Subject: cordless robotic cleaner for pool floors

Hello,

We sell pool care products online, mostly to families with a small pool. We want to add a cordless robotic cleaner that works a flat pool floor by itself, and expect to sell 20,000 a year. The pools are up to 70 m² and 2 m deep, with chlorinated or salt water at 4 to 35 °C. Owners leave these machines to dry in full sun.

One charge must give an hour and three quarters of cleaning, and recharging should take four hours at most. The cleaner has to turn back at walls and spread its runs over the floor without being steered. It should collect leaves, and sand down to 0.2 mm, and hold 1.5 litres of debris. Everything electrical must be sealed to IP68 at 2 m. The cleaner mustn't start up while it is out of the water.

Owners lift it out full of water, by hand or with the hook of a telescopic pole. Please allow for 200 N on the handle, and a clear opening under it of 95 mm by 30 mm. Dry, it may weigh 5 kg.

Most returns in this trade come from leaks, and from machines put back together wrongly. Emptying must need no tools, and it mustn't be possible to close the cleaner with the filter the wrong way up. Hair or string caught in the drive should come out with a screwdriver, without opening the sealed electronics.

It ships as one parcel. The cleaner must fit a space of 460 x 380 x 280 mm, survive a 1 m drop in its carton, and have a battery below 100 Wh.

Regards

# The design

**What has to be dry, and what may flood**

The mass limit settles the layout first. A body that fits the parcel and holds the debris takes up about 16 litres. If I sealed it all, it would need more than 16 kg to sink, and I have 5. So the body floods, and only one round pod in the middle stays dry. It holds the battery, board and motors.

Flooding sets the lifting load. Straight out of the pool, the 13 litres of water round the pod and parts and 3.9 kg of cleaner weigh 166 N, so the 200 N asked for is a fair proof load.

**Moving without driven wheels**

The usual choice is geared wheels plus a suction pump. That takes at least two motors and two sealed shafts, plus a gear train down to the wheels, and its main gain is climbing walls, which nobody asks for. Instead I let the pump's jet push the cleaner on four free wheels.

A single reversible propeller fails, because half the time it would blow dirt back out through the filter. A single pump with a swivelling outlet needs an actuator with its own sealed shaft. That makes two seal points, the same as two plain pumps facing opposite ends. I take two pumps and run one at a time.

I aim for 120 L/min. That is 2 L/s through a duct mouth of about 50 mm, so the jet leaves at 1 m/s and pushes with 2 N. The frontal area is about 0.06 m². With a drag coefficient of one, moving at 11 m/min costs 1 N, and the rest is left for the wheels.

The propeller is 50 mm across with 30 mm pitch, directly on a 555-size motor. The motor gives 45 mN m at 3,500 rpm. I estimate that propeller and seals need 40, so the margin is thin. If a bench test shows more than 45, the pitch must come down. A hinged flap covers the idle outlet except for twelve small air holes, or the running pump would draw far more unfiltered water through it. The flap opens 60 degrees and still hangs 4 degrees below level, so it falls shut.

The cleaner draws 28 W. For 1.75 h that is 49 Wh, and a six-cell pack of 11.1 V and 5 Ah holds 55.5.

**Covering the floor**

With fixed axles it would shuttle along one line. Steering by a servo would need another seal. I hang the rear axle on an upright pin 120 mm left of the middle and let its right end roll 2 degrees each way in a slot. The right wheel drags on a lever of 278 mm, the left on only 38 mm, so the right end always trails. It changes ends of the slot on reversal, and the cleaner therefore turns the same way on both runs. The radius is 276 / tan 2° = 7.9 m.

At a wall the wheels stop. Four magnets in one wheel pass a Hall switch inside the shell, one about every 106 mm of travel. When the pulses stop, the other pump takes over. The magnets lie flush with the wheel's inner face, 9.5 mm from the switch. I reckon that 14 mT reaches the chip, 1.5 mm inside its potting, and the switch closes by 6. Set 3 mm deeper in the wheel, the magnets would give it only 9.

The bumpers are 7 mm thick. At 4 mm they would stand only 0.5 mm ahead of the front wheels, and on the way back the swung axle would put the left rear wheel almost 1 mm ahead of its bumper. At 7 mm they lead those wheels by 3.5 and 2.2 mm.

**Dirt in, water out, and a filter that fits one way**

Water enters through two floor slots of 150 x 18 mm with silicone flaps that keep the dirt in. It rises through a flat filter of 180 micron mesh and leaves through a duct. The open mesh is about 0.04 m², so water passes it at 5 cm/s. A bag would also hold the dirt, but it has to be turned out by hand. Here the owner lifts the cover, takes out the flat filter and rinses the tray. The tray holds about 2.3 litres below the mesh, which leaves the inlet flaps room to swing.

The filter has end ribs 32 mm deep. Upside down, they stand on guides in the tray and the cover can't shut. The two drain screens are alike on both faces, so they can't go in wrongly.

**Keeping water out of the pod**

The pod has a housing and a cup in flame-retardant PC-ABS, with eight screws and a 3 mm O-ring in a groove 2.3 mm deep, a squeeze of 23 %. Each motor sits behind a 2 mm stainless plate that closes a port. The pump's inflow washes the plate and should carry off the motor's heat, roughly 13 W (28 W in, 15 W on the shaft). But the plastic seal cap covers the plate where the motor lies on it, so the heat must first spread sideways through the steel. How hot the motor gets in 35 °C water is still to be worked out. Two spring-loaded lip seals with grease between them run on each hard-chromed shaft.

The switch, charging socket, lamp and two water contacts are in the pod's underside. The controller starts a pump only when the contacts are wet. Leads inside end in keyed plugs. The only wet cable is the Hall switch's, and it plugs into a sealed socket on the pod.

**Lifting 200 N**

The handle is a hollow bar held by two screws from inside. With a pole's hook at one end of the opening, the nearer screw carries 200 N x 125 / 142 = 176 N over about 8 mm of thread, about 2 MPa of shear in the plastic. The tray hangs from the shell on two sprung latches, at most 100 N each. The tray's shelf bears outboard of the latch pin, so the load pulls the hook shut. The shelf sees about 13 MPa at its root (100 N x 8.4 mm on a section 24.4 x 4 mm). The 2.8 mm wall below takes the same moment, about 26 MPa over that width. ASA yields at about 40, but repeated lifts in the heat have yet to be calculated.

**Making 20,000 a year**

That number pays for injection moulds with slides. Shell, tray, outlet flaps and handle are ASA for the sun, with 2.8 mm walls in the shell and tray. The shell's latch lugs have half-slots open upward and downward, so cavity and core leave the pin hole without a slide. Wheels are PP on acetal bushes that run wet on 316 axles. Soft flaps are silicone, foam pieces are die-cut, and plates are stamped from 316.

Two ballast plates low in the tray weigh about 0.4 kg together. A foam float above the pod lifts about 0.22 kg. They keep the cleaner upright and just heavy enough to stay down.

**Assembly and service**

Pumps go into the pod housing, and battery and board into the cup. The pod is closed and leak-tested through the relief valve's port before it goes into the shell. The tray gets its axles, wheels and flaps, then filter, cover and latches.

To clear a propeller, the owner takes off the cover, unplugs the Hall switch and undoes four screws in the handle's well. The pod comes out, and two more screws free the duct. No pod seal is disturbed.

**Check against the brief**

- Space 460 x 380 x 280: met. It is 418 x 340 x 252 with the flaps shut and the axle straight, about 430 long with a flap open and 344 wide with the axle swung.
- Mass 5 kg: 3.9 kg by estimate, to be weighed.
- Run time 1.75 h: a new pack covers it with 12 % in reserve, but cold water and age take some of that, so to be tested. Worn by more than 12 % it falls short, so before release it needs 3 Ah cells, which come in the same size and make 66.6 Wh. Battery below 100 Wh: met, 55.5.
- Charging in four hours: 5 Ah at 2 A is 2.5 h plus the taper, and 3 h plus the taper with the 3 Ah cells, to be tested.
- Debris 1.5 litres: there is room, 2.3 gross, but the flow with that much inside is to be tested. Sand of 0.2 mm: stopped by the mesh, but see below. Leaves: whether they pass the 13 mm under the tray and the 18 mm slots is to be tested.
- Floor of 70 m²: 11 m/min x 0.15 m x 105 min sweeps 173 m², about 2.5 times over. How evenly is to be tested, and so is turning at walls.
- Handle opening: met, 108 mm long, 36 mm high at its ends and 45 in the middle. Load of 200 N: below yield in the sections worked out, to be proof-tested. The shell's floor under the handle's ends, which the screws pull on, must be added to those sums first.
- IP68 at 2 m, 4 to 35 °C, salt and sun: to be tested.
- No start out of water: provided by the contacts, to be tested.
- Emptying without tools, filter one way up, drive cleared with the pod sealed: met.
- Carton drop of 1 m: to be tested with the packaging.

The weak spots are my own trades. Flooded, I estimate it only 0.27 kg heavier than the water it displaces, so a small error in mass would make it float. The first set of parts goes on the scales and into a tank, and the ballast plates' thickness must follow from that. I also expect about a sixth of the flow to enter through seams and vents, past the mesh. If that leaves sand in the pool, the seams need a seal. The shaft seals wear, and water that gets past them reaches the lithium pack, which can then catch fire on charge. Before release the pod must get a leak sensor that finds water both upright and tipped over to charge, and then stops the pumps and blocks charging for good, tested both ways with salt water let in past a shaft seal. That need is missed: the model has no leak sensor. I still have to work out where the water gathers in each position once it has run through a motor and over the board, how many sensing points that takes, and a lock on charging that holds even after the pack has run flat. The bumpers lead the wheels only on a square hit. At a slant of more than 3 to 5 degrees a wheel still meets the wall first, and how far the bumpers squash is to be tested.

design.py (build123d, millimetres) builds the pieces and their assembly, and ends with product, the parts list, where each made piece names the folder of its shop programs. Its other words: bodies: what moves as one, the first standing still; joins: how the copies of a body hold; joints: a tree, each at 0 in the pose drawn; after: joints that move first; holds_by: the pair that keeps a setting, or hand, or load; stops: copies that meet at the end of a range; rolls: how it runs on the floor; springs: their two ends; cables: drawn only; order: each copy with the way it comes from, and how far; show: about six seconds of the product at work; comes_out: pulls right out; along: threaded on before the wire is fixed; limbs: a latch, tab or flap that bends as part of its piece; yearly: how many are made in a year; spec: the ratings, loads, sizes and flows of such a product; drives: what moves each axis. Part 1 of 3:

FILE: design.py
"""Cordless robotic pool cleaner: four free wheels, and a propeller jet at each end that sucks through a flat filter and drives it along."""
import functools
import math

from build123d import *


# Body. The front is -y; the rear end repeats it
HALF, BOTTOM, SEAM, WALL, EDGE_R = 135, 13, 67.5, 2.8, 3
DRAFT, DEEP_DRAFT, SIDE_DRAFT, SHUT_DRAFT = 0.6, 1.1, 1.5, 4
REVEAL, LIP, LIP_PLAY, TONGUE_H, TONGUE_DRAFT = 0.5, 1.2, 0.2, 3, 4
RIM = SEAM + TONGUE_H
LEAD_IN, LEAD_IN_H, LEAD_IN_PLAY, LEAD_IN_Y, LEAD_IN_FOOT, LEAD_IN_ROW = 4, 10, 0.4, 170, 18.5, 3.5
# Control rows of the shell, from the middle outward: x, nose y, brow z, knee y, knee z, shoulder y, top z
CROWN = [(0, 194, 108, 127, 230, 112, 244), (22, 194, 108, 127, 230, 112, 243), (44, 195, 108, 130, 226, 114, 240),
         (64, 196, 108, 134, 220, 117, 233), (81, 198, 107, 142, 208, 123, 219), (91, 200, 107, 162, 181, 136, 188),
         (100, 201, 106, 174, 165, 145, 170), (110, 202, 106, 180, 157, 150, 161), (123, 202, 106, 182, 153, 153, 156),
         (138, 202, 106, 182, 152, 153, 155)]
NOSE = CROWN[-1][1]
CHIN_Z, CHIN_IN, FLOOR_END = 36, 15, 146
FLOOR = BOTTOM + WALL
SKIRT_IN = 1.5

# Wheels and axles
WHEEL_R, WHEEL_W, WHEEL_X, AXLE_Y = 67.5, 30, 140, 138
NOTCHES, NOTCH_W, NOTCH_L, TREAD_APEX = 30, 7.5, 11, 18
SPOKES, HUB_D, HUB_FROM, HUB_TO, WEB_HUB, WEB_RIM, WEB_T = 6, 17, 1.5, 21.5, 10, 23, 2.5
BUSH_D, BUSH_L, BUSH_FLANGE, BUSH_PLAY, PRESS, KNURL, PIN_TIGHT = 12, 8, 15, 0.3, 0.2, 0.2, 0.05
AXLE_D, JOURNAL_D, END_PLAY, SHIM_D, SHIM_T, AXLE_TAP = 10, 8, 0.3, 14, 1, 10
JOURNAL_FROM, JOURNAL_TO = WHEEL_X - END_PLAY - SHIM_T, WHEEL_X + HUB_TO + HUB_FROM + END_PLAY
HUB_CAP_D, HUB_CAP_T, LEG_X, LEG_T, LEG_W, BARB, LEG_ROOM = 30, 2, 12.1, 2.2, 8, 0.8, 0.6
MAGNETS, MAGNET_R, MAGNET_D, MAGNET_BORE, MAGNET_T, MAGNET_SEAT, NYLON_T = 4, 45, 15, 3.5, 5, 5, 0.5
# The rear axle swings STEER each way, and its right end rolls in a slot on a 6700 ball bearing, behind a cover
PIVOT_X, PIVOT_D, PIVOT_L, PIVOT_Z, TOWER_TOP, STEER = -120, 3, 24, 51, 62, 2
CHEEK_R, CHEEK_PLAY, COLLAR_OUT, AXLE_PLAY = 14, 0.2, 3, 0.3
ROLLER_D, ROLLER_L, ROLLER_X, ROLLER_PLAY, SLOT_COVER_D, SLOT_COVER_BORE = 15, 4, 133.9, 0.4, 56, 8.2
STEER_SLOT = 2 * (ROLLER_X + ROLLER_L / 2 - PIVOT_X) * math.tan(math.radians(STEER))

# Outlet and its flap, on the leaning seat: x across, y up the slope, z out of it
JET_Z, SEAT_Y, SEAT_TILT, JET_D = 136, 163, 26, 52
FLAP_W, FLAP_H, FLAP_R, FLAP_T, FLAP_DOME, FLAP_BEVEL, FLAP_GAP = 71, 64, 17, 2, 4.5, 6, 0.6
RECESS_DEEP, RECESS_HALF, RECESS_TOP, RECESS_FOOT, RECESS_R = 8, 41.5, 52, 61, 32
VENT_W, VENT_H, VENT_PITCH, VENT_ROW_PITCH, VENT_MID = 5, 6, 11.8, 15.5, -3
# Fully open, the flap still hangs 4 degrees below level, so that its weight and the oncoming water both shut it
HINGE_UP, HINGE_OUT, HINGE_D, HINGE_L, FLAP_OPEN = 32.5, 10, 3, 7, 60
ARM_X, ARM_T, ARM_R, ARM_FOOT, EAR_X, EAR_T, EAR_R, HEEL_R, HEEL_AT, HEEL_LEAN = 13.3, 2.6, 3.6, 19, 16.8, 3.4, 3.8, 2, 8, 75
FLAP_BLEND, RECESS_BLEND = 6, 5

# Pocket with its drain flap, and the bumpers
POCKET_HALF, POCKET_TOP, POCKET_FOOT, POCKET_Y, SILL_L = 90.3, 63.6, 16.6, 162, 2
DRAIN_HALF, DRAIN_FOOT, DRAIN_TOP, DRAIN_T, LEDGE_OUT, LEDGE_Z = 89.7, 17.2, 63.2, 2, 7, 60
DRAIN_XS, DRAIN_STUD_Z, DRAIN_BEND_Z, WINDOW_W, WINDOW_Z = (-64.5, -21.5, 21.5, 64.5), 56, 51, 36, (23, 47)
BUMPER_XS, BUMPER_W, BUMPER_T, BUMPER_TOP, BUMPER_FOOT = (-117.5, 117.5), 15.5, 7, 107, 32
UPPER_STUDS, LOWER_STUDS, STUD_D, STUD_HOLE, STUD_HEAD = (76, 96), (59, 42), 3.4, 3.5, 4.5

# Thread-forming screws: pilot hole, clearance hole, boss
PILOT, CLEAR, BOSS = 2.3, 3.3, 6.4
BIG_PILOT, BIG_CLEAR, BIG_BOSS = 2.8, 4, 7.6

# Handle, air vents, latches and Hall switch
GRIP_X, GRIP_Y, GRIP_Z, GRIP_R, GRIP_RAMP, GRIP_DRAFT = 34, 54, 186, 14, 45, 3
HANDLE_X, HANDLE_Y, HANDLE_Z, HANDLE_TOP, HANDLE_END_PLAY, HANDLE_SCREW_YS = 12, 81, 219, 252, 0.6, (-71, 71)
BOW_R, BOW_H, UNDERSIDE_H, UNDERSIDE_Y, BOW_RIB_YS, KEY_RIB_YS = 190, 12, 9, 60, (-40, 0, 40), (-52, -20, 20, 52)
BOW_Z = HANDLE_TOP - BOW_R
AIR_VENTS, AIR_VENT_D, WEEP_D, GRIP_DRAIN_Y = [(x, y) for x in (-20, 20) for y in (-63, 63)], 3, 2.5, GRIP_Y - 3
LATCH_X, LATCH_Z, LATCH_HALF, LATCH_IN, LATCH_T, LATCH_TOP, LATCH_OPEN = 139.5, 82, 16, 4, 2.5, 26, 12
LUG_Y, LUG_T, LUG_R, LATCH_PIN_D, LATCH_PIN_L = 19.3, 5.6, 5, 3, 45
CATCH_Z, CATCH_OUT, CATCH_HALF, CATCH_PLAY, HOOK_L, LATCH_RIB_T = 55, 143.1, 12.2, 0.6, 4.3, 3.2
SPRING_UP, SPRING_D, SPRING_WIRE, SPRING_COILS, SPRING_FREE = 18, 6, 0.5, 4, 13
HALL_X, HALL_Z = 124, 128

# Tray, inlets, filter and ballast
BULKHEAD_Y, FILTER_Z, FILTER_X, FILTER_Y, FILTER_T, FILTER_H, FILTER_RIB, RAIL_W, MESH_T = 119, 66, 131.7, 122, 2.6, 12, 2, 9, 0.2
END_RIB_H, END_RIB_T, WELL_SEAL_T, WELL_SEAL_SQUEEZED = 32, 3, 4, 2.8
MESH_X, MESH_Y, MESH_HOLE = 2 * FILTER_X - 8, 2 * FILTER_Y - 8, 119
WELL_R, WELL_VENT_W, WELL_VENT_H, PARTITION_X, HOLD_DOWN_YS, GUIDE_X = 56.2, 3, 2, 124, (-104, 0, 104), 76
INLET_Y, INLET_L, INLET_W, INLET_TOP, INLET_WALL, INLET_T, INLET_SQUEEZE = 82, 150, 18, 30, 2, 1.2, 0.25
RETAINER_Y, RETAINER_XS, RETAINER_T, SPIGOT_D = 97.5, (-64, 0, 64), 2.4, 5.4
INLET_FLAP_L, INLET_FROM, INLET_BEND, INLET_TO = INLET_L + 2 * INLET_WALL + 2, INLET_Y - INLET_W / 2 - INLET_WALL - 3, INLET_Y + INLET_W / 2, RETAINER_Y + 6
SCREEN_X, SCREEN_Z, SCREEN_T, SCREEN_BAR = 60, 20, 2.6, 5
SCREEN_RIB_L, SCREEN_RIB_T, SCREEN_RIB_H = 2 * SCREEN_X - 12, 1.9, 4
SCREEN_H = FILTER_Z - SCREEN_Z
SCREEN_MESH_X, SCREEN_MESH_Y = 2 * SCREEN_X - 6, SCREEN_H - 5
BALLAST_Y, BALLAST_Z, BALLAST_L, BALLAST_W, BALLAST_T, BALLAST_HOLE, BALLAST_XS = 143.5, 26.5, 224, 29, 4, 4.8, (-70, 70)

# Sealed pod
POD_R, POD_WALL, POD_DRAFT, POD_SPLIT, FLANGE_R, FLANGE_T = 62, 3, 1, 92, 69, 4
POD_SCREWS, POD_SCREW_R, POD_EAR_R, POD_BOSS_H = 8, 71, 5, 12
POD_POSTS = [(x, y) for x in (-19, 19) for y in (-30, 30)]
FLOAT_X, FLOAT_Y, FLOAT_T, FLOAT_R, FLOAT_HOLE, FLOAT_VALVE_HOLE = 150, 130, 12, 8, 9, 22
FLOAT_NOTCH_W, FLOAT_NOTCH_R, FLOAT_NOTCH_Y = 10, 3, GRIP_DRAIN_Y - 5
POD_POST_H = FLOAT_T
VALVE_X, VALVE_D, VALVE_SEAL_T, VALVE_SEAL_SQUEEZED = 43, 12, 1.25, 1
HALL_SOCKET_X, HALL_SOCKET_Z, HALL_PAD_D, HALL_PAD_T, HALL_LEAD_D, SENSOR_PLUG_L = 61.6, 140, 19, 4.2, 3.5, 36
POD_TOP = GRIP_Z - WALL - POD_POST_H
POD_RING_BORE, POD_RING_CORD, POD_GROOVE_W, POD_GROOVE_DEEP = 123, 3, 4, 2.3
CUP_R, CUP_Z, NECK_R, FOOT_R, FOOT_T, FOOT_GAP = 55, 24, 59.5, 49.5, 2.2, 26
CUP_FLOOR, SHOULDER_Z = CUP_Z + POD_WALL, FILTER_Z + FILTER_H + WELL_SEAL_SQUEEZED
WELL_SEAL_D, WELL_SEAL_BORE = 2 * NECK_R - 0.4, 2 * CUP_R - 0.4
PORT_Y, PORT_D, COLLAR_D, PLATE_T, PLATE_CORNER, PLATE_BORE, CAP_D, CAP_T = 66, 37.2, 46, 2, 4.75, 13.2, 39, 3
PLATE_SCREWS, DUCT_SCREWS = [(x, y) for x in (-19.5, 19.5) for y in (-29, 29)], [(-34, 0), (34, 0)]
PORT_RING_BORE, CAP_RING_BORE, CAP_RING_CORD, CAP_GROOVE_W, CAP_GROOVE_DEEP = 40, 32, 1.5, 2.1, 1.15

# Pump, along the jet from the motor's face (555 motor: two M3 holes 25 apart, 13 boss)
MOTOR_D, MOTOR_L, MOTOR_BOSS_D, MOTOR_BOSS_L, MOTOR_HOLES, TERMINAL_X, ARMATURE_D = 36, 57, 13, 3.5, 25, 13, 24
SHAFT_D, SHAFT_L, SHAFT_FLAT, SHAFT_PLAY, SEAL_D, SEAL_L, SEAL_AT, SEALS = 3.175, 39, 1.1, 0.12, 10, 4, 5, 2
PROP_AT, PROP_L, PROP_D, PROP_HUB_D, BLADES, BLADE_PITCH, BLADE_SWEEP, BLADE_AT = 16, 17, 50, 9, 4, 30, 64, 12.4
BLADE_ROOT_T, BLADE_TIP_T, BLADE_EDGE_SHARE, HUB_WAIST = 2.6, 1.4, 0.4, 7.8
DUCT_BORE, DUCT_WALL, DUCT_WINDOW, DUCT_FOOT_T, GUARD_AT, GUARD_T, GUARD_SPOKES, DUCT_DRAFT, WINDOW_DRAFT = 52.8, 2.6, 20, 3, 68, 3, 6, 1, 3.5
DUCT_SLOTS, DUCT_SLOT_W, DUCT_SLOT_PITCH = 5, 11, 31.5
DUCT_L = SEAT_Y - (WALL + 0.5) / math.cos(math.radians(SEAT_TILT)) - PORT_Y - PLATE_T

# Battery, board and the fittings in the pod's bottom
PACK_X, PACK_Y, PACK_H, PAD_X, PAD_Y, PAD_T, PAD_SQUEEZED = 40, 70, 57, 22, 50, 3, 2
PACK_Z = CUP_FLOOR + PAD_SQUEEZED
CARRIER_Z, CARRIER_T, CARRIER_FOOT_Z, STANDOFF_H = PACK_Z + PACK_H + PAD_SQUEEZED, 2.2, 35, 7
CARRIER_FEET = [(x, y) for x in (-30, 30) for y in (-27, 27)]
BOARD_X, BOARD_Y, BOARD_CORNER, BOARD_T, BOARD_Z = 78, 70, 8, 1.6, CARRIER_Z + CARRIER_T + STANDOFF_H
BOARD_HOLES = [(x, y) for x in (-16, 16) for y in (-30, 30)]
SWITCH_X, BUTTON_OUT, HOLDER_Z, HOLDER_T, HOLDER_YS, BOOT_D, BOOT_FLANGE, BOOT_T, BOOT_SQUEEZED = 37, 8, 34, 3, (-15, 15), 12.6, 19, 2.5, 2
SOCKET_X, SOCKET_D, LENS_Y, LENS_D, LENS_FLANGE = -37, 12, -44, 7, 10
CONTACTS, CONTACT_D, CONTACT_L, CONTACT_HEAD, CONTACT_HEAD_H = [(-8, 44), (8, 44)], 3, 15, 5.2, 1.5
CONTACT_GROOVE_D, CONTACT_GROOVE, POTTING_D, POTTING_Z, POTTING_H = 2.5, (3, 4.2), 6.4, 29, 4
TETHER_X, TETHER_Z, TETHER_T, TETHER_W, SOCKET_FLANGE_T = 16, 18.5, 1.5, 5, 2
# Plugs on the board: family, poles, x, y, turn
PLUGS = {"Front motor plug": ("VH", 2, -32, -18, 90), "Charge plug": ("XH", 2, -32, -6, 90), "Battery plug": ("VH", 2, -32, 6, 90),
         "Rear motor plug": ("VH", 2, -32, 18, 90), "Switch plug": ("PH", 2, 33, -14, 90), "Hall plug": ("PH", 3, 33, 0, 90),
         "Thermistor plug": ("PH", 2, 33, 14, 90), "Lamp plug": ("PH", 2, 0, -30, 0), "Contact plug": ("PH", 2, 0, 30, 0)}
PLUG_SIZES = {"VH": (3.96, 3.9, 8.5, 16.5), "XH": (2.5, 4.9, 5.8, 9.8), "PH": (2, 3.9, 4.5, 8)}  # JST: pitch, end walls, depth, mated height

UP, DOWN, ENDS = (0, 0, 1), (0, 0, -1), (-1, 1)
CUT, KEEP = Mode.SUBTRACT, Mode.INTERSECT


def slope(angle):
    return math.tan(math.radians(angle))


def polar(r, angle):
    return r * math.cos(math.radians(angle)), r * math.sin(math.radians(angle))


def level(spots, z):
    return [(x, y, z) for x, y in spots]


def side_at(z, wall=0):
    """Half the body's width at height z."""
    return HALF - wall - abs(z - SEAM) * slope(SIDE_DRAFT)


def post(at, d, length, way=UP, draft=DRAFT, mode=Mode.ADD):
    """A boss or cored hole, or a list of them: d across where it starts, narrowing along way."""
    planes = [Plane(point, z_dir=way) for point in (at if isinstance(at, list) else [at])]
    add([Solid.make_cone(d / 2, d / 2 - length * slope(draft), length, plane) if draft else Solid.make_cylinder(d / 2, length, plane) for plane in planes], mode=mode)


def drafted(sketch, length, draft):
    """A sketch on the XY plane, extruded up with draft on all its sides."""
    solid = Solid.extrude(sketch.face(), (0, 0, length))
    return solid.draft([face for face in solid.faces() if abs(face.normal_at().Z) < 0.5], Plane.XY, draft) if draft else solid


def block(on, w, h, length, r=0, draft=DRAFT, mode=Mode.ADD):
    """A rib, pad or pocket, w by h on a plane or on each of a list, that narrows along the plane's normal."""
    with BuildSketch() as base:
        RectangleRounded(w, h, r) if r else Rectangle(w, h)
    solid = drafted(base.sketch, length, draft)
    add([plane.location * solid for plane in (on if isinstance(on, list) else [on])], mode=mode)


def facing(at, way=UP):
    """A plane through a point, with its x along the product's x, or along y if it faces sideways."""
    return Plane(at, x_dir=(0, 1, 0) if way[0] else (1, 0, 0), z_dir=way)


def turned(points, mode=Mode.ADD, at=Plane.XY):
    """A solid of revolution about the plane's normal, from (r, z) corners."""
    with BuildSketch(Plane(at.origin, x_dir=at.x_dir, z_dir=-at.y_dir)) as half:
        Polygon(*points, align=None)
    revolve(half.sketch, Axis(at.origin, at.z_dir), mode=mode)


def both_ends_of(shape):
    return [Rot(0, 0, 180) * shape, shape]


def stud(at, way, reach):
    """A pull-through stud whose barb lies reach from its root."""
    turned([(0, 0), (STUD_D / 2, 0), (STUD_D / 2, reach), (STUD_HEAD / 2, reach), (STUD_HEAD / 2, reach + 0.6), (1.2, reach + 3.4), (0, reach + 3.4)], at=facing(at, way))


def bezier(points, t):
    n = len(points) - 1
    return sum((Vector(p) * (math.comb(n, k) * t ** k * (1 - t) ** (n - k)) for k, p in enumerate(points)), Vector())


def crown_row(u):
    """The shell's row at u, counted in control rows from the middle: a cubic B-spline over CROWN."""
    rows = [(-CROWN[1][0], *CROWN[1][1:]), *CROWN, tuple(2 * b - a for a, b in zip(*CROWN[-2:]))]
    k = min(int(abs(u)), len(CROWN) - 2)
    t = abs(u) - k
    weights = ((1 - t) ** 3, 3 * t ** 3 - 6 * t * t + 4, -3 * t ** 3 + 3 * t * t + 3 * t + 1, t ** 3)
    x, *rest = (sum(w * v for w, v in zip(weights, column)) / 6 for column in zip(*rows[k:k + 4]))
    return (math.copysign(x, u), *rest)


def crown_point(u, t, wall=0):
    """A point of the shell's rear half, t from 0 at the seam to 1 at the top, wall deep under the skin."""
    def skin(u, t):
        x, nose, brow, knee_y, knee_z, shoulder, top = crown_row(u)
        return bezier([(x, nose, SEAM), (x, nose - SKIRT_IN, brow), (x, knee_y, knee_z), (x, shoulder, top), (x, 0, top)], t)
    outward = (skin(u + 0.001, t) - skin(u - 0.001, t)).cross(skin(u, t - 0.001) - skin(u, t + 0.001)).normalized()
    return skin(u, t) - outward * wall


def chin(nose, wall=0):
    """Control points (y, z) of the tray's rounded end."""
    return [(nose + 0.1 - wall, RIM + bool(wall)), (nose - 0.7 - wall, CHIN_Z + 0.4 * wall), (nose - CHIN_IN - 0.4 * wall, BOTTOM + wall), (FLOOR_END, BOTTOM + wall)]


STATIONS = [k / 2 for k in range(2 - 2 * len(CROWN), 2 * len(CROWN) - 1)]


def between_sides(wall, way):
    """The room between the two drafted side walls, above (1) or below (-1) the seam."""
    near, far = HALF - wall + 20 * slope(SIDE_DRAFT), side_at(SEAM + 200, wall)
    corners = [(-near, -220, SEAM - 20 * way), (near, -220, SEAM - 20 * way), (far, -220, SEAM + 200 * way), (-far, -220, SEAM + 200 * way)]
    return Solid.extrude(Face(Wire.make_polygon(corners)), (0, 440, 0))


def trimmed(sections, wall, way):
    """A loft across the body, cut to its side walls; the outer skin has rounded edges there."""
    solid = (Solid.make_loft(sections) & between_sides(wall, way)).solid()
    if wall:
        return solid
    flanks = [face for face in solid.faces().filter_by(GeomType.PLANE) if abs(face.normal_at().X) > 0.9]
    return solid.fillet(EDGE_R, [edge for face in flanks for edge in face.edges() if way * (edge.center().Z - SEAM) > TONGUE_H + 1])


@functools.cache
def crown_body(wall=0):
    sections = []
    for u in STATIONS:
        rear = [crown_point(u, k / 12, wall) for k in range(13)]
        if u in (STATIONS[0], STATIONS[-1]):
            rear = [Vector(rear[0].X, p.Y, p.Z) for p in rear]
        points = rear + [Vector(p.X, -p.Y, p.Z) for p in rear[-2::-1]]
        rise = (crown_point(u, 0.001) - crown_point(u, 0)) * (1000 / 12)
        arch = Edge.make_spline(points, [rise, Vector(0, rise.Y, -rise.Z)], parameters=list(range(len(points))), scale=False)
        sections.append(Wire([arch, Edge.make_line(points[-1], points[0])]))
    return trimmed(sections, wall, 1)


@functools.cache
def tray_body(wall=0):
    sections = []
    for x, nose, *_ in map(crown_row, STATIONS):
        rear, front = ([Vector(x, end * y, z) for y, z in chin(nose, wall)] for end in (1, -1))
        sections.append(Wire([Edge.make_bezier(*rear), Edge.make_line(rear[-1], front[-1]), Edge.make_bezier(*front[::-1]), Edge.make_line(front[0], rear[0])]))
    return trimmed(sections, wall, -1)


def seam_outline(inset, z):
    """The body's outline at the seam, drawn in by inset."""
    rows = [row for row in map(crown_row, STATIONS) if abs(row[0]) < HALF - 8]
    with BuildSketch(Plane.XY.offset(z)) as outline:
        with BuildLine():
            rear = Spline((inset - HALF, NOSE - inset), *[(x, nose - inset) for x, nose, *_ in rows], (HALF - inset, NOSE - inset))
            front = mirror(rear, Plane.XZ)
            Line(rear @ 0, front.edge() @ 0)
            Line(rear @ 1, front.edge() @ 1)
        make_face()
        fillet(outline.vertices(), EDGE_R - inset)
    return outline.sketch


def seam_step(inset, z, height):
    """All that lies inside the seam's lip or tongue."""
    return Solid.make_loft([seam_outline(inset, z).wire(), seam_outline(inset + height * slope(TONGUE_DRAFT), z + height).wire()], ruled=True)


def seat_plane(end):
    tilt = math.radians(SEAT_TILT)
    return Plane((0, end * SEAT_Y, JET_Z), x_dir=(-end, 0, 0), z_dir=(0, end * math.cos(tilt), math.sin(tilt)))


def hinge_point(end):
    return seat_plane(end).from_local_coords((0, HINGE_UP, HINGE_OUT))


def recess(end, wall=0):
    """The outlet's bevelled recess, or with wall the boss that backs it."""
    grow, seat = 0.3 * wall, seat_plane(end).offset(-wall)
    foot = Vector(FLAP_W / 2 + FLAP_GAP, FLAP_H / 2 + FLAP_GAP, FLAP_H / 2 + FLAP_GAP)
    mouth = foot + (Vector(RECESS_HALF, RECESS_TOP, RECESS_FOOT) - foot) * ((RECESS_DEEP + wall) / RECESS_DEEP)
    wires = []
    for size, r, out in ((foot, FLAP_R + FLAP_GAP, 0), (mouth, RECESS_R + wall, RECESS_DEEP + wall)):
        with BuildSketch(seat.offset(out)) as outline:
            with Locations((0, (size.Y - size.Z) / 2)):
                RectangleRounded(2 * (size.X + 2 * grow), size.Y + size.Z + 2 * grow, r + grow)
        wires.append(outline.sketch.wire())
    return Solid.make_loft(wires, ruled=True)


def axle_slots():
    """Each place where an axle passes a side wall: side, y of the slot's middle, and how far the axle moves in it."""
    return [(-1, -AXLE_Y, 0), (1, -AXLE_Y, 0), (-1, AXLE_Y, 1.4), (1, AXLE_Y, STEER_SLOT)]


def slot_height(travel):
    """The steering slot is higher than the other holes, as a roller runs in it."""
    return (ROLLER_D if travel == STEER_SLOT else AXLE_D) + AXLE_PLAY


def cheek_outline(side, y, travel, grow=0):
    """The tab of the tray's wall that rises round an axle, seen from the side."""
    r = CHEEK_R + grow
    with BuildSketch(Plane.YZ.offset(side * (HALF - 2))) as outline:
        with Locations((y, SEAM - 1)):
            Trapezoid(2 * r + travel + 4, r + 1, 80, align=(Align.CENTER, Align.MIN))
        fillet(outline.vertices().group_by(Axis.Y)[-1], r - 4)
    return outline.sketch


def grip_well(wall=0):
    """The hand's well in the crown, ramped at both sides for a pole's hook, and the channel that the handle's ends lie in"""
    rise = HANDLE_TOP - GRIP_Z + wall
    with BuildPart() as well:
        for z in (0, rise):
            with BuildSketch(Plane.XY.offset(GRIP_Z - wall + z)):
                RectangleRounded(2 * (GRIP_X + wall * slope(GRIP_RAMP / 2) + z / slope(GRIP_RAMP)), 2 * (GRIP_Y + wall + z * slope(GRIP_DRAFT)), GRIP_R + wall)
        loft(ruled=True)
        rise = HANDLE_TOP - HANDLE_Z + wall
        grow = wall + 0.3 + rise * slope(SIDE_DRAFT)
        block(facing((0, 0, HANDLE_TOP), DOWN), 2 * (HANDLE_X + grow), 2 * (HANDLE_Y + HANDLE_END_PLAY + grow), rise, 4 + grow, SIDE_DRAFT)
    return well.part


def shell_room():
    """The shell's inside, less all that stands in it"""
    with BuildPart() as room:
        add(crown_body(WALL))
        with BuildPart(mode=CUT):
            add([grip_well(WALL), *(recess(end, WALL) for end in ENDS)])
            # Ribs that hold the filter down, and the Hall switch's boss
            block([facing((side * (HALF - 4), y, FILTER_Z + FILTER_H + 88), DOWN) for side in ENDS for y in HOLD_DOWN_YS], 18, 3, 88, draft=0.5)
            post((HALL_X, -AXLE_Y, HALL_Z + 26), BOSS + 0.6, 26, DOWN)
            post((HALL_X, -AXLE_Y, HALL_Z), PILOT + 0.1, 13, mode=CUT)
    return room.part


def lug_slots(way):
    """The slots in the right latch's lugs: open upward (1) in their inner halves and downward (-1) in their outer halves, they leave a hole for the pin between them"""
    r, reach, wide = (LATCH_PIN_D - PIN_TIGHT) / 2, 16, LUG_T / 2 + 0.4
    lean = reach * slope(SHUT_DRAFT)
    with BuildPart() as slots:
        with BuildSketch(Plane.XZ):
            with Locations((LATCH_X, LATCH_Z)):
                Circle(r)
                Polygon((-way * r, 0), (way * r, 0), (way * (r + lean), way * reach), (-way * (r + lean), way * reach), align=None)
        extrude(amount=LUG_Y + LUG_T, both=True)
        block([facing((LATCH_X, end * (LUG_Y - way * wide / 2), LATCH_Z + way * reach), (0, 0, -way)) for end in ENDS], 20, wide + 2 * lean, reach + 2 * r, draft=SHUT_DRAFT, mode=KEEP)
    return slots.part


def latch_lugs():
    """The two lugs and the spring post for the right latch"""
    with BuildPart() as lugs:
        with BuildSketch(Plane.XZ):
            Polygon((HALF - 2, SEAM), (LATCH_X + LUG_R + 0.5, SEAM), (LATCH_X + LUG_R, LATCH_Z + 3), (HALF - 2, LATCH_Z + 12), align=None)
        extrude(amount=LUG_Y + LUG_T, both=True)
        block([facing((HALF, y, SEAM)) for y in (-LUG_Y, LUG_Y)], 40, LUG_T, 30, draft=0.5, mode=KEEP)
        for way in ENDS:
            add(lug_slots(way), mode=CUT)
        post((side_at(LATCH_Z + SPRING_UP) - 1, 0, LATCH_Z + SPRING_UP), SPRING_D - 2 * SPRING_WIRE - 0.4, 3, (1, 0, 0), 5)
    return lugs.part


def flap_ears():
    """The two ears that carry the rear flap's pins, and the pads behind its arms that stop it."""
    pin = hinge_point(1)
    with BuildPart() as ears:
        with BuildSketch(Plane.YZ):
            with Locations((pin.Y, pin.Z)):
                Circle(EAR_R)
            Polygon((pin.Y, pin.Z - EAR_R), (pin.Y, pin.Z + EAR_R), (pin.Y - 16, pin.Z + EAR_R + 2), (pin.Y - 16, pin.Z - EAR_R - 0.2), align=None)
            with Locations((pin.Y, pin.Z)):
                Circle((HINGE_D - PIN_TIGHT) / 2, mode=CUT)
        extrude(amount=EAR_X + EAR_T, both=True)
        block([facing((x, pin.Y - 16, pin.Z), (0, 1, 0)) for x in (-EAR_X, EAR_X)], EAR_T + 0.2, 30, 22, mode=KEEP)
        heel_z, heel_y = polar(HEEL_AT, HEEL_LEAN - FLAP_OPEN - SEAT_TILT)
        block([facing((side * (ARM_X + 0.7), pin.Y - 16, pin.Z + heel_z - 2), (0, 1, 0)) for side in ENDS], ARM_T + 1.8, 7.6, 16 + heel_y - HEEL_R, 1, 1)
    return ears.part


@functools.cache
def make_shell():
    with BuildPart() as shell:
        add(crown_body())
        add([recess(end) for end in ENDS], mode=CUT)
        fillet(shell.edges(Select.NEW), RECESS_BLEND)
        add(both_ends_of(latch_lugs()))
        add(grip_well(), mode=CUT)
        add(both_ends_of(flap_ears()))
        add(shell_room(), mode=CUT)
        with BuildPart(mode=CUT):
            block(facing((0, 0, SEAM + REVEAL), DOWN), 320, 440, 10, draft=0)
            add(seam_step(LIP - 0.1, SEAM - 1, TONGUE_H + 1))
            for slot in axle_slots():
                extrude(cheek_outline(*slot, grow=CHEEK_PLAY), 4, both=True)
        with BuildPart(mode=CUT):
            for end in ENDS:
                post((0, end * (SEAT_Y + 20), JET_Z), JET_D + 0.5, 42, (0, -end, 0))
                post([(x, end * (NOSE + 2), z) for x in BUMPER_XS for z in UPPER_STUDS], STUD_HOLE, 16, (0, -end, 0), 0)
            # Screw holes, the well's drains and the vents that let the shell flood
            post([(x, y, GRIP_Z + 1) for x, y in POD_POSTS] + [(0, y, HANDLE_Z + 1) for y in HANDLE_SCREW_YS], BIG_CLEAR, WALL + 2, DOWN, 0)
            post([(0, end * GRIP_DRAIN_Y, GRIP_Z + 1) for end in ENDS], WEEP_D, WALL + 2, DOWN, 0)
            post(level(AIR_VENTS, CROWN[0][-1]), AIR_VENT_D, 14, DOWN)
    return shell.part


def pocket(end, wall=0):
    """The pocket in the tray's end, or with wall the box that closes it inside."""
    deep = 50
    with BuildPart() as box:
        if wall:
            grow = 2 * (wall + (DRAIN_STUD_Z - BOTTOM) * slope(DRAFT))
            block(facing((0, end * (POCKET_Y + deep / 2), BOTTOM)), 2 * POCKET_HALF + grow + 0.4, deep + grow, POCKET_TOP + wall + 0.2 - BOTTOM)
        else:
            grow = 2 * deep * slope(DRAFT)
            block(facing((0, end * (POCKET_Y + deep), (POCKET_TOP + POCKET_FOOT) / 2), (0, -end, 0)), 2 * POCKET_HALF + grow, POCKET_TOP - POCKET_FOOT + grow, deep)
            # The sill ends blunt under the flap, where it would run out to a knife edge
            block(facing((0, end * (POCKET_Y + deep), POCKET_FOOT), (0, -end, 0)), 2 * POCKET_HALF + grow - 1, 2 * (POCKET_FOOT - BOTTOM) + grow, deep - SILL_L)
    return box.part


def drain_windows(end):
    with BuildPart() as windows:
        block([facing((x, end * (POCKET_Y + 1), sum(WINDOW_Z) / 2), (0, -end, 0)) for x in DRAIN_XS], WINDOW_W, WINDOW_Z[1] - WINDOW_Z[0], WALL + 2, 3, 1)
    return windows.part


def axle_bore(side, y, travel):
    """The hole or slot for an axle, opening a little toward the wheel. The roller's track stops short of the inside, where a lip keeps the roller in."""
    outside = HALF + COLLAR_OUT + 1
    steps = [(AXLE_D + AXLE_PLAY, COLLAR_OUT + WALL + 2)] + [(slot_height(travel), outside - ROLLER_X + ROLLER_PLAY)] * (travel == STEER_SLOT)
    with BuildPart() as bore:
        for high, deep in steps:
            with BuildSketch(mode=Mode.PRIVATE) as mouth:
                SlotOverall(high + 0.1 + travel, high + 0.1) if travel else Circle((high + 0.1) / 2)
            add(facing((side * outside, y, SEAM), (-side, 0, 0)).location * drafted(mouth.sketch, deep, 0.5))
    return bore.part


def lead_in(x, y, angle, foot):
    """A rib inside the tray's wall at (x, y), pointing inward at angle, whose sloping top guides the shell onto the tongue"""
    gap, top = WALL + LEAD_IN_PLAY, RIM + LEAD_IN_H
    with BuildPart() as rib:
        with BuildSketch(Plane.XZ):
            Polygon((WALL, foot), (gap + LEAD_IN + 3, foot), (gap + LEAD_IN + 1.5, top), (gap + LEAD_IN, top), (gap, RIM), (WALL - 0.8, RIM), align=None)
        extrude(amount=2, both=True)
        block(facing((0, 0, foot)), 40, 1.3 + 2 * (top - foot) * slope(0.5), top - foot, draft=0.5, mode=KEEP)
    return Pos(x, y) * Rot(0, 0, angle) * rib.part


def tray_fittings():
    """What stands on the tray's floor toward the rear end, and likewise toward the front"""
    root = FLOOR - 1
    rise = FILTER_Z - root
    lean = 2 * rise * slope(0.5)
    with BuildPart() as fittings:
        # Bulkhead with grooved posts for the drain screen, and a side partition: the filter lies on them all round
        block(facing((0, BULKHEAD_Y, root)), 2 * HALF + 4, 1.5 + lean, rise, draft=0.5)
        block(facing((0, BULKHEAD_Y, FILTER_Z), DOWN), 2 * SCREEN_X, 6, FILTER_Z - SCREEN_Z, mode=CUT)
        block([facing((side * (SCREEN_X - 0.5), BULKHEAD_Y, root)) for side in ENDS], 7 + lean, SCREEN_T + 3.9 + lean, rise, draft=0.5)
        block(facing((0, BULKHEAD_Y, FILTER_Z), DOWN), 2 * SCREEN_X + 2, SCREEN_T + 1.1, FILTER_Z - SCREEN_Z, draft=0.5, mode=CUT)
        block(facing((PARTITION_X, 0, root)), 1.5 + lean, 2 * BULKHEAD_Y, rise, draft=0.5)
        block(facing((PARTITION_X + 6, 0, root)), 12, 1.3 + lean, rise - 1, draft=0.5)
        block([facing((side * GUIDE_X, BULKHEAD_Y + 3.3, root)) for side in ENDS], 1.3 + lean, 6.6, rise, draft=0.5)
        block([facing((side * GUIDE_X, FILTER_Y + 1.7, FILTER_Z)) for side in ENDS], 1.3, 2.7, 3, draft=1)
        # Inlet chimney, and the bosses for retainer and ballast
        block(facing((0, INLET_Y, root)), INLET_L + 2 * INLET_WALL + 0.5, INLET_W + 2 * INLET_WALL + 0.5, INLET_TOP - root, 4 + INLET_WALL, 1)
        for xs, y, top, boss, pilot in ((RETAINER_XS, RETAINER_Y, INLET_TOP, BOSS, PILOT), (BALLAST_XS, BALLAST_Y, BALLAST_Z, BIG_BOSS + 0.4, BIG_PILOT)):
            post([(x, y, root) for x in xs], boss, top - root)
            post([(x, y, top) for x in xs], pilot + 0.1, top - FLOOR - 0.2, DOWN, mode=CUT)
    return fittings.part


def well_vents():
    """Notches in the well's rim let the air under the pod out below the mesh, so that the water reaches the contacts"""
    with BuildPart() as vents:
        block([facing((side * (WELL_R + 1), 0, FILTER_Z), DOWN) for side in ENDS], 8, WELL_VENT_W, WELL_VENT_H, draft=SHUT_DRAFT)
    return vents.part


def tray_room():
    rise = FILTER_Z - FLOOR + 1
    with BuildPart() as room:
        add(tray_body(WALL))
        with BuildPart(mode=CUT):
            add([*both_ends_of(tray_fittings()), *(pocket(end, WALL) for end in ENDS)])
            # The well that the pod hangs in, and the towers for the axles' pins, webbed to the wall
            post((0, 0, FLOOR - 1), 2 * (WELL_R + 2.4 + rise * slope(DEEP_DRAFT)), rise, draft=DEEP_DRAFT)
            post([(PIVOT_X, end * AXLE_Y, FLOOR - 1) for end in ENDS], 11, TOWER_TOP - FLOOR + 1, draft=2)
            block([facing((PIVOT_X - 8, end * AXLE_Y, FLOOR - 1)) for end in ENDS], 16, 2.4, TOWER_TOP - FLOOR - 1, draft=0.5)
            post([(PIVOT_X, end * AXLE_Y, TOWER_TOP) for end in ENDS], PIVOT_D - PIN_TIGHT, TOWER_TOP - PIVOT_Z, DOWN, 0, CUT)
    return room.part


@functools.cache
def make_chassis():
    with BuildPart() as chassis:
        add(tray_body())
        with BuildPart(mode=CUT):
            block(facing((0, 0, SEAM)), 300, 440, 10, draft=0)
            add(seam_step(LIP + LIP_PLAY - 0.1, SEAM - 1, TONGUE_H + 2), mode=CUT)
        add(tray_room(), mode=CUT)
        # Cheeks and collars round the axles, and the shelves that the latches hook under; these bear only at their outer edge
        with BuildPart():
            for slot in axle_slots():
                extrude(cheek_outline(*slot), 4, both=True)
            add(between_sides(0, -1), mode=KEEP)
            add(between_sides(WALL, -1), mode=CUT)
            for side, y, travel in axle_slots():
                wide = slot_height(travel)
                block(facing((side * (HALF - 1), y, SEAM), (side, 0, 0)), wide + travel + 5, wide + 5, COLLAR_OUT + 1, wide / 2 + 2, 3)
            with BuildSketch(Plane.XZ):
                Polygon((HALF - 2, CATCH_Z + 0.6), (CATCH_OUT - 1.6, CATCH_Z + 0.6), (CATCH_OUT - 1, CATCH_Z), (CATCH_OUT, CATCH_Z), (CATCH_OUT, CATCH_Z + 2.4), (HALF - 2, CATCH_Z + 5), align=None)
                mirror(about=Plane.YZ)
            extrude(amount=CATCH_HALF, both=True)
        x, nose, *_ = crown_row(LEAD_IN_ROW)
        ribs = [rib for side in ENDS for rib in (lead_in(side * HALF, LEAD_IN_Y, 90 + 90 * side, LEAD_IN_FOOT), lead_in(side * x, nose, -90, POCKET_TOP + WALL / 2))]
        add([copy for rib in ribs for copy in both_ends_of(rib)])
        add([pocket(end) for end in ENDS], mode=CUT)
        with BuildPart(mode=CUT):
            add([well_vents(), *(axle_bore(*slot) for slot in axle_slots()), *(drain_windows(end) for end in ENDS)])
            post((0, 0, BOTTOM - 1), 2 * (WELL_R + (FILTER_Z - BOTTOM + 1) * slope(DEEP_DRAFT)), FILTER_Z - BOTTOM + 2, draft=DEEP_DRAFT)
            for end in ENDS:
                inward = (0, -end, 0)
                post([(x, end * (POCKET_Y + 1), DRAIN_STUD_Z) for x in DRAIN_XS], STUD_HOLE, WALL + 2, inward, 0)
                post([(x, end * (NOSE + 2), z) for x in BUMPER_XS for z in LOWER_STUDS], STUD_HOLE, 16, inward, 0)
                block(facing((0, end * INLET_Y, BOTTOM - 1)), INLET_L + 0.6, INLET_W + 0.6, INLET_TOP - BOTTOM + 2, 4.3, 1)
                post((PIVOT_X, end * AXLE_Y, BOTTOM - 1), 6.2, PIVOT_Z - BOTTOM - 1.5, draft=2)
                post(level([(0, end * (BULKHEAD_Y + 8)), *((side * (PARTITION_X + 3.2), end * BULKHEAD_Y / 2) for side in ENDS)], BOTTOM - 1), WEEP_D, WALL + 2, draft=0)
    return chassis.part


def heel_centre():
    """The middle of the round heel that meets the shell's pad when the flap is fully open."""
    up, out = polar(HEEL_AT, HEEL_LEAN)
    return HINGE_UP + up, HINGE_OUT + out


def arm_slab(x):
    """The drafted thickness of a flap arm."""
    with BuildPart() as slab:
        block(facing((x, HINGE_UP, 0)), ARM_T + 0.3, 50, 22)
    return slab.part


@functools.cache
def make_outlet_flap():
    heel_up, heel_out = heel_centre()
    with BuildPart() as flap:
        block(Plane.XY, FLAP_W, FLAP_H, FLAP_T, FLAP_R, 3)
        top = flap.faces().sort_by(Axis.Z)[-1]
        with BuildSketch(Plane.XY.offset(FLAP_DOME), mode=Mode.PRIVATE) as face:
            RectangleRounded(FLAP_W - 2 * FLAP_BEVEL, FLAP_H - 2 * FLAP_BEVEL, FLAP_R - FLAP_BEVEL)
        loft([top, Plane.XY.offset(FLAP_DOME) * face.sketch_local.face()], ruled=True)
        fillet(flap.faces().sort_by(Axis.Z)[-1].edges(), FLAP_BLEND)
        block(Plane.XY, FLAP_W - 5, FLAP_H - 5, FLAP_DOME - WALL, FLAP_R - 2.5, 60, CUT)
        for x in (-ARM_X, ARM_X):
            with BuildPart():
                with BuildSketch(Plane.YZ.offset(x)):
                    with Locations((HINGE_UP, HINGE_OUT)):
                        Circle(ARM_R)
                    with Locations((heel_up, heel_out)):
                        Circle(HEEL_R)
                    Polygon((ARM_FOOT - 2, FLAP_DOME - 1), (FLAP_H / 2 - FLAP_BEVEL, FLAP_DOME - 1), (FLAP_H / 2 - 1, FLAP_T - 0.5), (FLAP_H / 2 - 1, 0), (FLAP_H / 2 + 0.1, 0),
                            (HINGE_UP + 1, HINGE_OUT - 2), (HINGE_UP + ARM_R - 0.2, HINGE_OUT), (heel_up + HEEL_R - 0.1, heel_out), (heel_up - 0.9, heel_out + HEEL_R - 0.3), align=None)
                    with Locations((HINGE_UP, HINGE_OUT)):
                        Circle((HINGE_D + 0.25) / 2, mode=CUT)
                extrude(amount=ARM_T, both=True)
                add(arm_slab(x), mode=KEEP)
        with BuildSketch():
            with Locations((0, VENT_MID)), GridLocations(VENT_PITCH, VENT_ROW_PITCH, 4, 3):
                Ellipse(VENT_W / 2, VENT_H / 2)
        extrude(amount=FLAP_DOME + 0.01, mode=CUT)
    return flap.part


def bumper_curve(upper, out=0):
    """Points (y, z) of the rear nose where a bumper lies, out from the skin."""
    if upper:
        return [(p.Y, p.Z) for p in (crown_point(7.6, k / 16, -out) for k in range(-1, 8))]
    return [(p.X, p.Y) for p in (bezier(chin(NOSE), k / 12) + (bezier(chin(NOSE), k / 12 + 0.001) - bezier(chin(NOSE), k / 12)).normalized().rotate(Axis.Z, 90) * out for k in range(9))]


def nose_at(upper, z, out=0):
    points = sorted(bumper_curve(upper, out), key=lambda p: p[1])
    return next(a[0] + (b[0] - a[0]) * (z - a[1]) / (b[1] - a[1]) for a, b in zip(points, points[1:]) if a[1] <= z <= b[1])


def bumper_band(upper, back, front):
    with BuildSketch(Plane.YZ) as band:
        with BuildLine():
            inner, outer = Spline(*bumper_curve(upper, back)), Spline(*bumper_curve(upper, front))
            Line(inner @ 0, outer @ 0)
            Line(inner @ 1, outer @ 1)
        make_face()
    return band.sketch


def bumper(upper):
    near, tip = (SEAM + REVEAL, BUMPER_TOP) if upper else (SEAM, BUMPER_FOOT)
    way, root = (1 if upper else -1), NOSE - 20
    with BuildPart() as piece:
        with BuildSketch(Plane.XZ.offset(-root)) as outline:
            with Locations((0, (near + tip) / 2)):
                Rectangle(BUMPER_W + 0.6, abs(tip - near) + 0.6)
            fillet(outline.vertices().group_by(Axis.Y)[-upper], BUMPER_W / 2)
        extrude(amount=-30, taper=0.8)
        extrude(bumper_band(upper, 0, BUMPER_T), BUMPER_W, both=True, mode=KEEP)
        face = max((f for f in piece.faces() if f.normal_at().Y > 0.5), key=lambda f: f.area)
        fillet([edge for edge in face.edges() if way * (edge.center().Z - near) > 1], 1.5)
        for z in UPPER_STUDS if upper else LOWER_STUDS:
            start = nose_at(upper, z) + 2
            stud((0, start, z), (0, -1, 0), start - nose_at(upper, z + way * STUD_HOLE / 2, -WALL))
    return piece.part


@functools.cache
def make_upper_bumper():
    return bumper(True)


@functools.cache
def make_lower_bumper():
    return bumper(False)


@functools.cache
def make_drain_flap():
    """Lies on the pocket's back at y = 0, and bends outward under its row of studs."""
    with BuildPart() as flap:
        block(facing((0, 0, (DRAIN_TOP + DRAIN_FOOT) / 2), (0, 1, 0)), 2 * DRAIN_HALF, DRAIN_TOP - DRAIN_FOOT, DRAIN_T, 3, 2)
        with BuildPart():
            with BuildSketch(Plane.YZ):
                Polygon((1, DRAIN_TOP - 0.5), (DRAIN_T + LEDGE_OUT, LEDGE_Z + 1), (DRAIN_T + LEDGE_OUT, LEDGE_Z), (1, LEDGE_Z - 0.3), align=None)
            extrude(amount=DRAIN_HALF, both=True)
            block(facing((0, 0, LEDGE_Z - 1)), 2 * DRAIN_HALF - 3, 2 * (DRAIN_T + LEDGE_OUT) + 0.2, 6, 4, 0, KEEP)
        for x in DRAIN_XS:
            stud((x, 1, DRAIN_STUD_Z), (0, -1, 0), WALL + 1)
    return flap.part


@functools.cache
def make_wheel():
    """About z, from its inner face."""
    inner, rim = WHEEL_R - 3.6, WHEEL_R - 1.3
    with BuildPart() as wheel:
        with BuildSketch(Plane.XZ) as section:
            with BuildLine():
                ThreePointArc((rim, 0), (WHEEL_R - 0.45, TREAD_APEX / 2), (WHEEL_R, TREAD_APEX))
                Line((WHEEL_R, TREAD_APEX), (WHEEL_R - 0.5, WHEEL_W - 5))
                RadiusArc((WHEEL_R - 0.5, WHEEL_W - 5), (WHEEL_R - 4.8, WHEEL_W), -6)
                Polyline((WHEEL_R - 4.8, WHEEL_W), (inner - 2, WHEEL_W), (inner - 2.3, WEB_RIM + WEB_T), (inner - 8, WEB_RIM + WEB_T), (HUB_CAP_D / 2 + 2, WEB_HUB + WEB_T),
                         (HUB_D / 2, WEB_HUB + WEB_T), (HUB_D / 2 - 0.08, HUB_TO - 0.5), (HUB_D / 2 - 0.5, HUB_TO), (BUSH_D / 2 + 0.4, HUB_TO), (BUSH_D / 2, HUB_TO - 0.4),
                         (BUSH_D / 2 - (WEB_HUB + WEB_T / 2 - HUB_FROM) * slope(DRAFT), WEB_HUB + WEB_T / 2), (BUSH_D / 2, HUB_FROM + 0.4), (BUSH_D / 2 + 0.4, HUB_FROM), (HUB_D / 2 - 0.1, HUB_FROM), (HUB_D / 2, WEB_HUB), (HUB_CAP_D / 2 + 2.5, WEB_HUB),
                         (inner - 7.5, WEB_RIM), (inner - 1, WEB_RIM), (inner, WEB_RIM - 1.2), (inner + 0.3, 0), (rim, 0))
            make_face()
        revolve(axis=Axis.Z)
        # Two staggered rows of notches, open to the sides
        for z, way, shift, floor in ((0, UP, 0, rim - 0.7), (WHEEL_W, DOWN, 0.5, WHEEL_R - 1.9)):
            with BuildPart(mode=Mode.PRIVATE) as notch:
                block(facing((floor + 3, 0, z), way), 6, NOTCH_W, NOTCH_L - 3 * (way == DOWN), draft=2.5)
            with PolarLocations(0, NOTCHES, start_angle=shift * 360 / NOTCHES):
                add(notch.part, mode=CUT)
        # Twin spokes on the dished face, bosses for the magnets behind it, and windows for the cap's legs
        with BuildPart(mode=Mode.PRIVATE) as spoke:
            with BuildSketch(Plane.XZ):
                Polygon((HUB_CAP_D / 2 + 1, WEB_HUB + 1), (inner - 8, WEB_RIM + 1), (inner - 1, WEB_RIM + 1), (inner - 1, WHEEL_W - 1.5), (HUB_CAP_D / 2 + 8, WHEEL_W - 5), (HUB_CAP_D / 2 + 1.4, WHEEL_W - 8), align=None)
            extrude(amount=6, both=True)
            block([facing((inner / 2, y, WEB_HUB)) for y in (-4, 4)], inner + 4, 2.1, WHEEL_W - WEB_HUB, mode=KEEP)
        with PolarLocations(0, SPOKES, start_angle=15):
            add(spoke.part)
        with BuildPart(mode=Mode.PRIVATE) as boss:
            post((MAGNET_R, 0, WEB_RIM), BOSS + 0.8, WEB_RIM - MAGNET_SEAT, DOWN)
            post((MAGNET_R, 0, MAGNET_SEAT), PILOT, 9.5, mode=CUT)
            turned([(HUB_CAP_D / 2 + 2, 0), (inner - 8, 0), (inner - 8, WEB_RIM + 1), (HUB_CAP_D / 2 + 2, WEB_HUB + 1)], KEEP)
        with PolarLocations(0, MAGNETS):
            add(boss.part)
        window = LEG_T + BARB + LEG_ROOM
        block([facing((side * (LEG_X + 0.1 - window / 2), 0, WEB_HUB)) for side in ENDS], window, LEG_W + 1, WEB_T, draft=0, mode=CUT)
    return wheel.part




@functools.cache
def make_wheel_bush():
    bore, seat, lean = (JOURNAL_D + BUSH_PLAY) / 2, (BUSH_D + PRESS) / 2, BUSH_L * slope(DRAFT)
    with BuildPart() as bush:
        turned([(bore + 0.3, 0), (BUSH_FLANGE / 2 - 0.1, 0), (BUSH_FLANGE / 2, HUB_FROM), (seat, HUB_FROM), (seat - lean, HUB_FROM + BUSH_L - 0.6), (seat - 0.4, HUB_FROM + BUSH_L),
                (bore + 1.2 * lean, HUB_FROM + BUSH_L), (bore, 0.3)])
    return bush.part


@functools.cache
def make_hub_cap():
    """In the wheel's coordinates. Its skirt stands on the web, and two legs snap through it; a blade between the spokes pushes them in to take it off."""
    foot, bore, r, under = WEB_HUB + WEB_T, HUB_D / 2 + 0.2, HUB_CAP_D / 2, WHEEL_W - HUB_CAP_T
    catch, tip = WEB_HUB - 0.15, WEB_HUB - 3
    with BuildPart() as leg:
        with BuildSketch(Plane.XZ):
            Polygon((LEG_X, under + 0.5), (LEG_X - LEG_T - 0.25, under + 0.5), (LEG_X - LEG_T, tip), (LEG_X - 0.6, tip), (LEG_X + BARB, catch - 0.6), (LEG_X + BARB, catch), (LEG_X, catch), align=None)
        extrude(amount=LEG_W, both=True)
        block(facing((LEG_X, 0, WHEEL_W), DOWN), 8, LEG_W + 0.4, WHEEL_W, mode=KEEP)
    with BuildPart() as cap:
        turned([(bore, under), (bore + 1.9, under), (bore + 1.6, foot), (bore + 0.2, foot)])
        block(facing((0, 0, foot)), 2 * r, LEG_W + 4, under - foot, draft=1, mode=CUT)
        turned([(0, WHEEL_W), (r - 3, WHEEL_W - 0.3), (r - 0.05, WHEEL_W - 1), (r, under), (0, under)])
        add(both_ends_of(leg.part))
    return cap.part


def make_slot_cover():
    """Lies against the axle's shoulder, just clear of the tray's collar, and keeps the pumps from drawing through the steering slot."""
    return ring(SLOT_COVER_D, SLOT_COVER_BORE, SHIM_T)


@functools.cache
def make_axle():
    """Along z, about its middle; the cross hole takes the upright pin."""
    with BuildPart() as axle:
        Cylinder(JOURNAL_D / 2, 2 * JOURNAL_TO)
        Cylinder(AXLE_D / 2, 2 * JOURNAL_FROM)
        ends = axle.edges().filter_by(GeomType.CIRCLE)
        chamfer(ends.group_by(Axis.Z)[0] + ends.group_by(Axis.Z)[-1], 0.5)
        for end in ENDS:
            turned([(0, 0), (2.3, 0), (2, 0.3), (2, AXLE_TAP), (1.65, AXLE_TAP), (1.65, AXLE_TAP + 3), (0, AXLE_TAP + 3.6)], CUT, facing((0, 0, end * JOURNAL_TO), (0, 0, -end)))
        post((-AXLE_D, 0, PIVOT_X), PIVOT_D + AXLE_PLAY, 2 * AXLE_D, (1, 0, 0), 0, CUT)
    return axle.part

def under_arch(r):
    """All that lies within r of the centre of the handle's arch."""
    return Solid.make_cylinder(r, 200, Plane((-100, 0, BOW_Z), x_dir=(0, 0, -1), z_dir=(1, 0, 0)))


def handle_bow(wall=0):
    with BuildPart() as bow:
        block(facing((0, 0, HANDLE_Z)), 2 * (HANDLE_X - wall), 2 * (HANDLE_Y - wall), HANDLE_TOP - HANDLE_Z + 1, 6 - wall, 1)
        add(under_arch(BOW_R - wall), mode=KEEP)
        fillet(max((f for f in bow.faces() if f.normal_at().Z > 0.5), key=lambda f: f.area).edges(), 5 - wall)
    return bow.part


def underside_room():
    """Where the handle's walls are cut away for its underside."""
    with BuildPart() as room:
        block(facing((0, 0, HANDLE_Z)), 2 * HANDLE_X + 3.4, 2 * UNDERSIDE_Y + 2, HANDLE_TOP - HANDLE_Z, draft=SHUT_DRAFT)
        add(under_arch(BOW_R - BOW_H), mode=KEEP)
    return room.part


@functools.cache
def make_handle():
    with BuildPart() as room:
        add(handle_bow(WALL))
        block([facing((0, y, HANDLE_TOP), DOWN) for y in BOW_RIB_YS], 2 * HANDLE_X + 2, 1.8, HANDLE_TOP - HANDLE_Z, mode=CUT)
        post([(0, y, HANDLE_Z + 22) for y in HANDLE_SCREW_YS], BIG_BOSS + 0.4, 22, DOWN, mode=CUT)
        post([(0, y, HANDLE_Z) for y in HANDLE_SCREW_YS], BIG_PILOT + 0.1, 15.5, draft=0.5)
    with BuildPart() as handle:
        add(handle_bow())
        add([room.part, underside_room()], mode=CUT)
    return handle.part


def underside_bar(wall=0):
    """A round bar that follows the handle's arch, or with wall the core that hollows it."""
    with BuildPart() as bar:
        with BuildSketch(Plane.XZ):
            with Locations((0, HANDLE_TOP - BOW_H - UNDERSIDE_H + HANDLE_X)):
                Circle(HANDLE_X - wall)
        revolve(axis=Axis((0, 0, BOW_Z), (1, 0, 0)))
        block(facing((0, 0, HANDLE_TOP), DOWN), 4 * HANDLE_X, 2 * (UNDERSIDE_Y - wall) + 1, HANDLE_TOP - HANDLE_Z + 2, draft=1, mode=KEEP)
    return bar.part


@functools.cache
def make_handle_underside():
    """Closes the handle with a round face for the fingers; its ribs stand up between the handle's walls and set it for welding."""
    with BuildPart() as ribs:
        block([facing((0, y, HANDLE_Z)) for y in KEY_RIB_YS], 2 * (HANDLE_X - WALL) - 0.3, 1.9, HANDLE_TOP - HANDLE_Z, draft=1)
        add(under_arch(BOW_R - BOW_H + 3), mode=KEEP)
        add(under_arch(BOW_R - BOW_H - 1), mode=CUT)
    with BuildPart() as room:
        add(underside_bar(WALL))
        block([facing((0, y, HANDLE_Z)) for y in KEY_RIB_YS], 4 * HANDLE_X, 1.9, HANDLE_TOP - HANDLE_Z, draft=1, mode=CUT)
    with BuildPart() as underside:
        add(underside_bar())
        add(under_arch(BOW_R - BOW_H), mode=KEEP)
        add(room.part, mode=CUT)
        add(ribs.part)
    return underside.part


@functools.cache
def make_latch():
    """About its pin (y); x points away from the body. The shelf bears outboard of the pin, so that the load pulls the hook shut."""
    out, catch, tip = LATCH_IN + LATCH_T, CATCH_Z - LATCH_Z - CATCH_PLAY, LATCH_IN - HOOK_L
    swing = math.radians(LATCH_OPEN)
    stop = (side_at(LATCH_Z + LATCH_TOP) - LATCH_X + LATCH_TOP * math.sin(swing)) / math.cos(swing)
    rest = side_at(LATCH_Z - 10) - LATCH_X
    with BuildPart() as ribs:
        with BuildSketch(Plane.XZ):
            Polygon((LATCH_IN + 1, 10), (-1.5, 3.6), (-3.8, 1.5), (rest, -10), (tip + 0.3, catch - 0.5), (LATCH_IN + 1, catch - 0.5), align=None)
        extrude(amount=LATCH_HALF + 1, both=True)
        block(facing((rest - 1, 0, 0), (1, 0, 0)), 2 * (LATCH_HALF - LATCH_RIB_T) + 0.2, 80, 20, mode=CUT)
    with BuildPart() as latch:
        with BuildSketch(Plane.XZ):
            Polygon((out, LATCH_TOP + 0.1), (stop, LATCH_TOP), (stop, LATCH_TOP - 2), (LATCH_IN, LATCH_TOP - 2.1), (LATCH_IN, catch + 0.05), (tip, catch), (tip, catch - 0.8),
                    (LATCH_IN + 1, catch - 5.4), (out, catch - 5.5), align=None)
        extrude(amount=LATCH_HALF + 1, both=True)
        add(ribs.part)
        block(facing((out, 0, 0), (-1, 0, 0)), 2 * LATCH_HALF, 80, 20, mode=KEEP)
        post((LATCH_IN + 1, 0, SPRING_UP), SPRING_D - 2 * SPRING_WIRE - 0.4, 3, (-1, 0, 0), 5)
        for z in (SPRING_UP - 3, SPRING_UP + 1, SPRING_UP + 5):
            block(facing((out - 0.2, 0, z), (1, 0, 0)), 2 * LATCH_HALF - 8, 1.6, 0.8, draft=15)
        post((0, -LATCH_HALF - 1, 0), LATCH_PIN_D + 0.25, 2 * LATCH_HALF + 2, (0, 1, 0), 0, CUT)
    return latch.part


SPRING_FITTED = LATCH_X + LATCH_IN - side_at(LATCH_Z + SPRING_UP)


def ring(outer, bore, length):
    with BuildPart() as piece:
        turned([(bore / 2, 0), (outer / 2, 0), (outer / 2, length), (bore / 2, length)])
    return piece.part


def make_latch_spring():
    return ring(SPRING_D, SPRING_D - 2 * SPRING_WIRE, SPRING_FITTED)


def make_filter_mesh():
    with BuildPart() as mesh:
        with BuildSketch(Plane.XY.offset((FILTER_T - MESH_T) / 2)):
            RectangleRounded(MESH_X, MESH_Y, 4)
            Circle(MESH_HOLE / 2, mode=CUT)
        extrude(amount=MESH_T)
    return mesh.part


@functools.cache
def make_filter_frame():
    """The shell holds its sides down and the pod's seal its ring; deep end ribs span between the sides against the lift of a clogged mesh.
    Upside down, those ribs stand on the tray's guides, and the cover can't be shut."""
    bore, lean, spokes = CUP_R + 0.3, FILTER_H * slope(DEEP_DRAFT), (0, 60, 120)
    with BuildPart() as frame:
        block(Plane.XY, 2 * FILTER_X + 2, 2 * FILTER_Y + 2, FILTER_H, draft=0)
        block(facing((0, 0, FILTER_H), DOWN), 2 * (FILTER_X - FILTER_RIB + lean), 2 * (FILTER_Y - FILTER_RIB + lean), FILTER_H, 2, DEEP_DRAFT, CUT)
        post((0, 0, 0), 2 * (bore + FILTER_RIB), FILTER_H, draft=DEEP_DRAFT)
        block([Plane.XY.rotated((0, 0, angle)) for angle in spokes], 4 * FILTER_X, FILTER_RIB, FILTER_H, draft=DEEP_DRAFT)
        with BuildSketch():
            Rectangle(2 * FILTER_X + 2, 2 * FILTER_Y + 2)
            RectangleRounded(2 * (FILTER_X - RAIL_W), 2 * (FILTER_Y - RAIL_W), 3, mode=CUT)
            Circle(bore + RAIL_W)
            for angle in spokes:
                Rectangle(4 * FILTER_X, 6, rotation=angle)
        extrude(amount=FILTER_T)
        block([facing((0, end * FILTER_Y, 0)) for end in ENDS], 2 * FILTER_X - 8, 2 * END_RIB_T, END_RIB_H)
        block(Plane.XY, 2 * FILTER_X, 2 * FILTER_Y, END_RIB_H, 3, DRAFT, KEEP)
        post((0, 0, FILTER_H), 2 * (bore + lean), FILTER_H, DOWN, DEEP_DRAFT, CUT)
        add(make_filter_mesh(), mode=CUT)
    return frame.part


def make_well_seal():
    """Self-adhesive closed-cell foam under the pod's shoulder, drawn at its free thickness."""
    return ring(WELL_SEAL_D, WELL_SEAL_BORE, WELL_SEAL_T)


def make_screen_mesh():
    with BuildPart() as mesh:
        with BuildSketch(Plane.XY.offset((SCREEN_T - MESH_T) / 2)):
            RectangleRounded(SCREEN_MESH_X, SCREEN_MESH_Y, 2)
        extrude(amount=MESH_T)
    return mesh.part
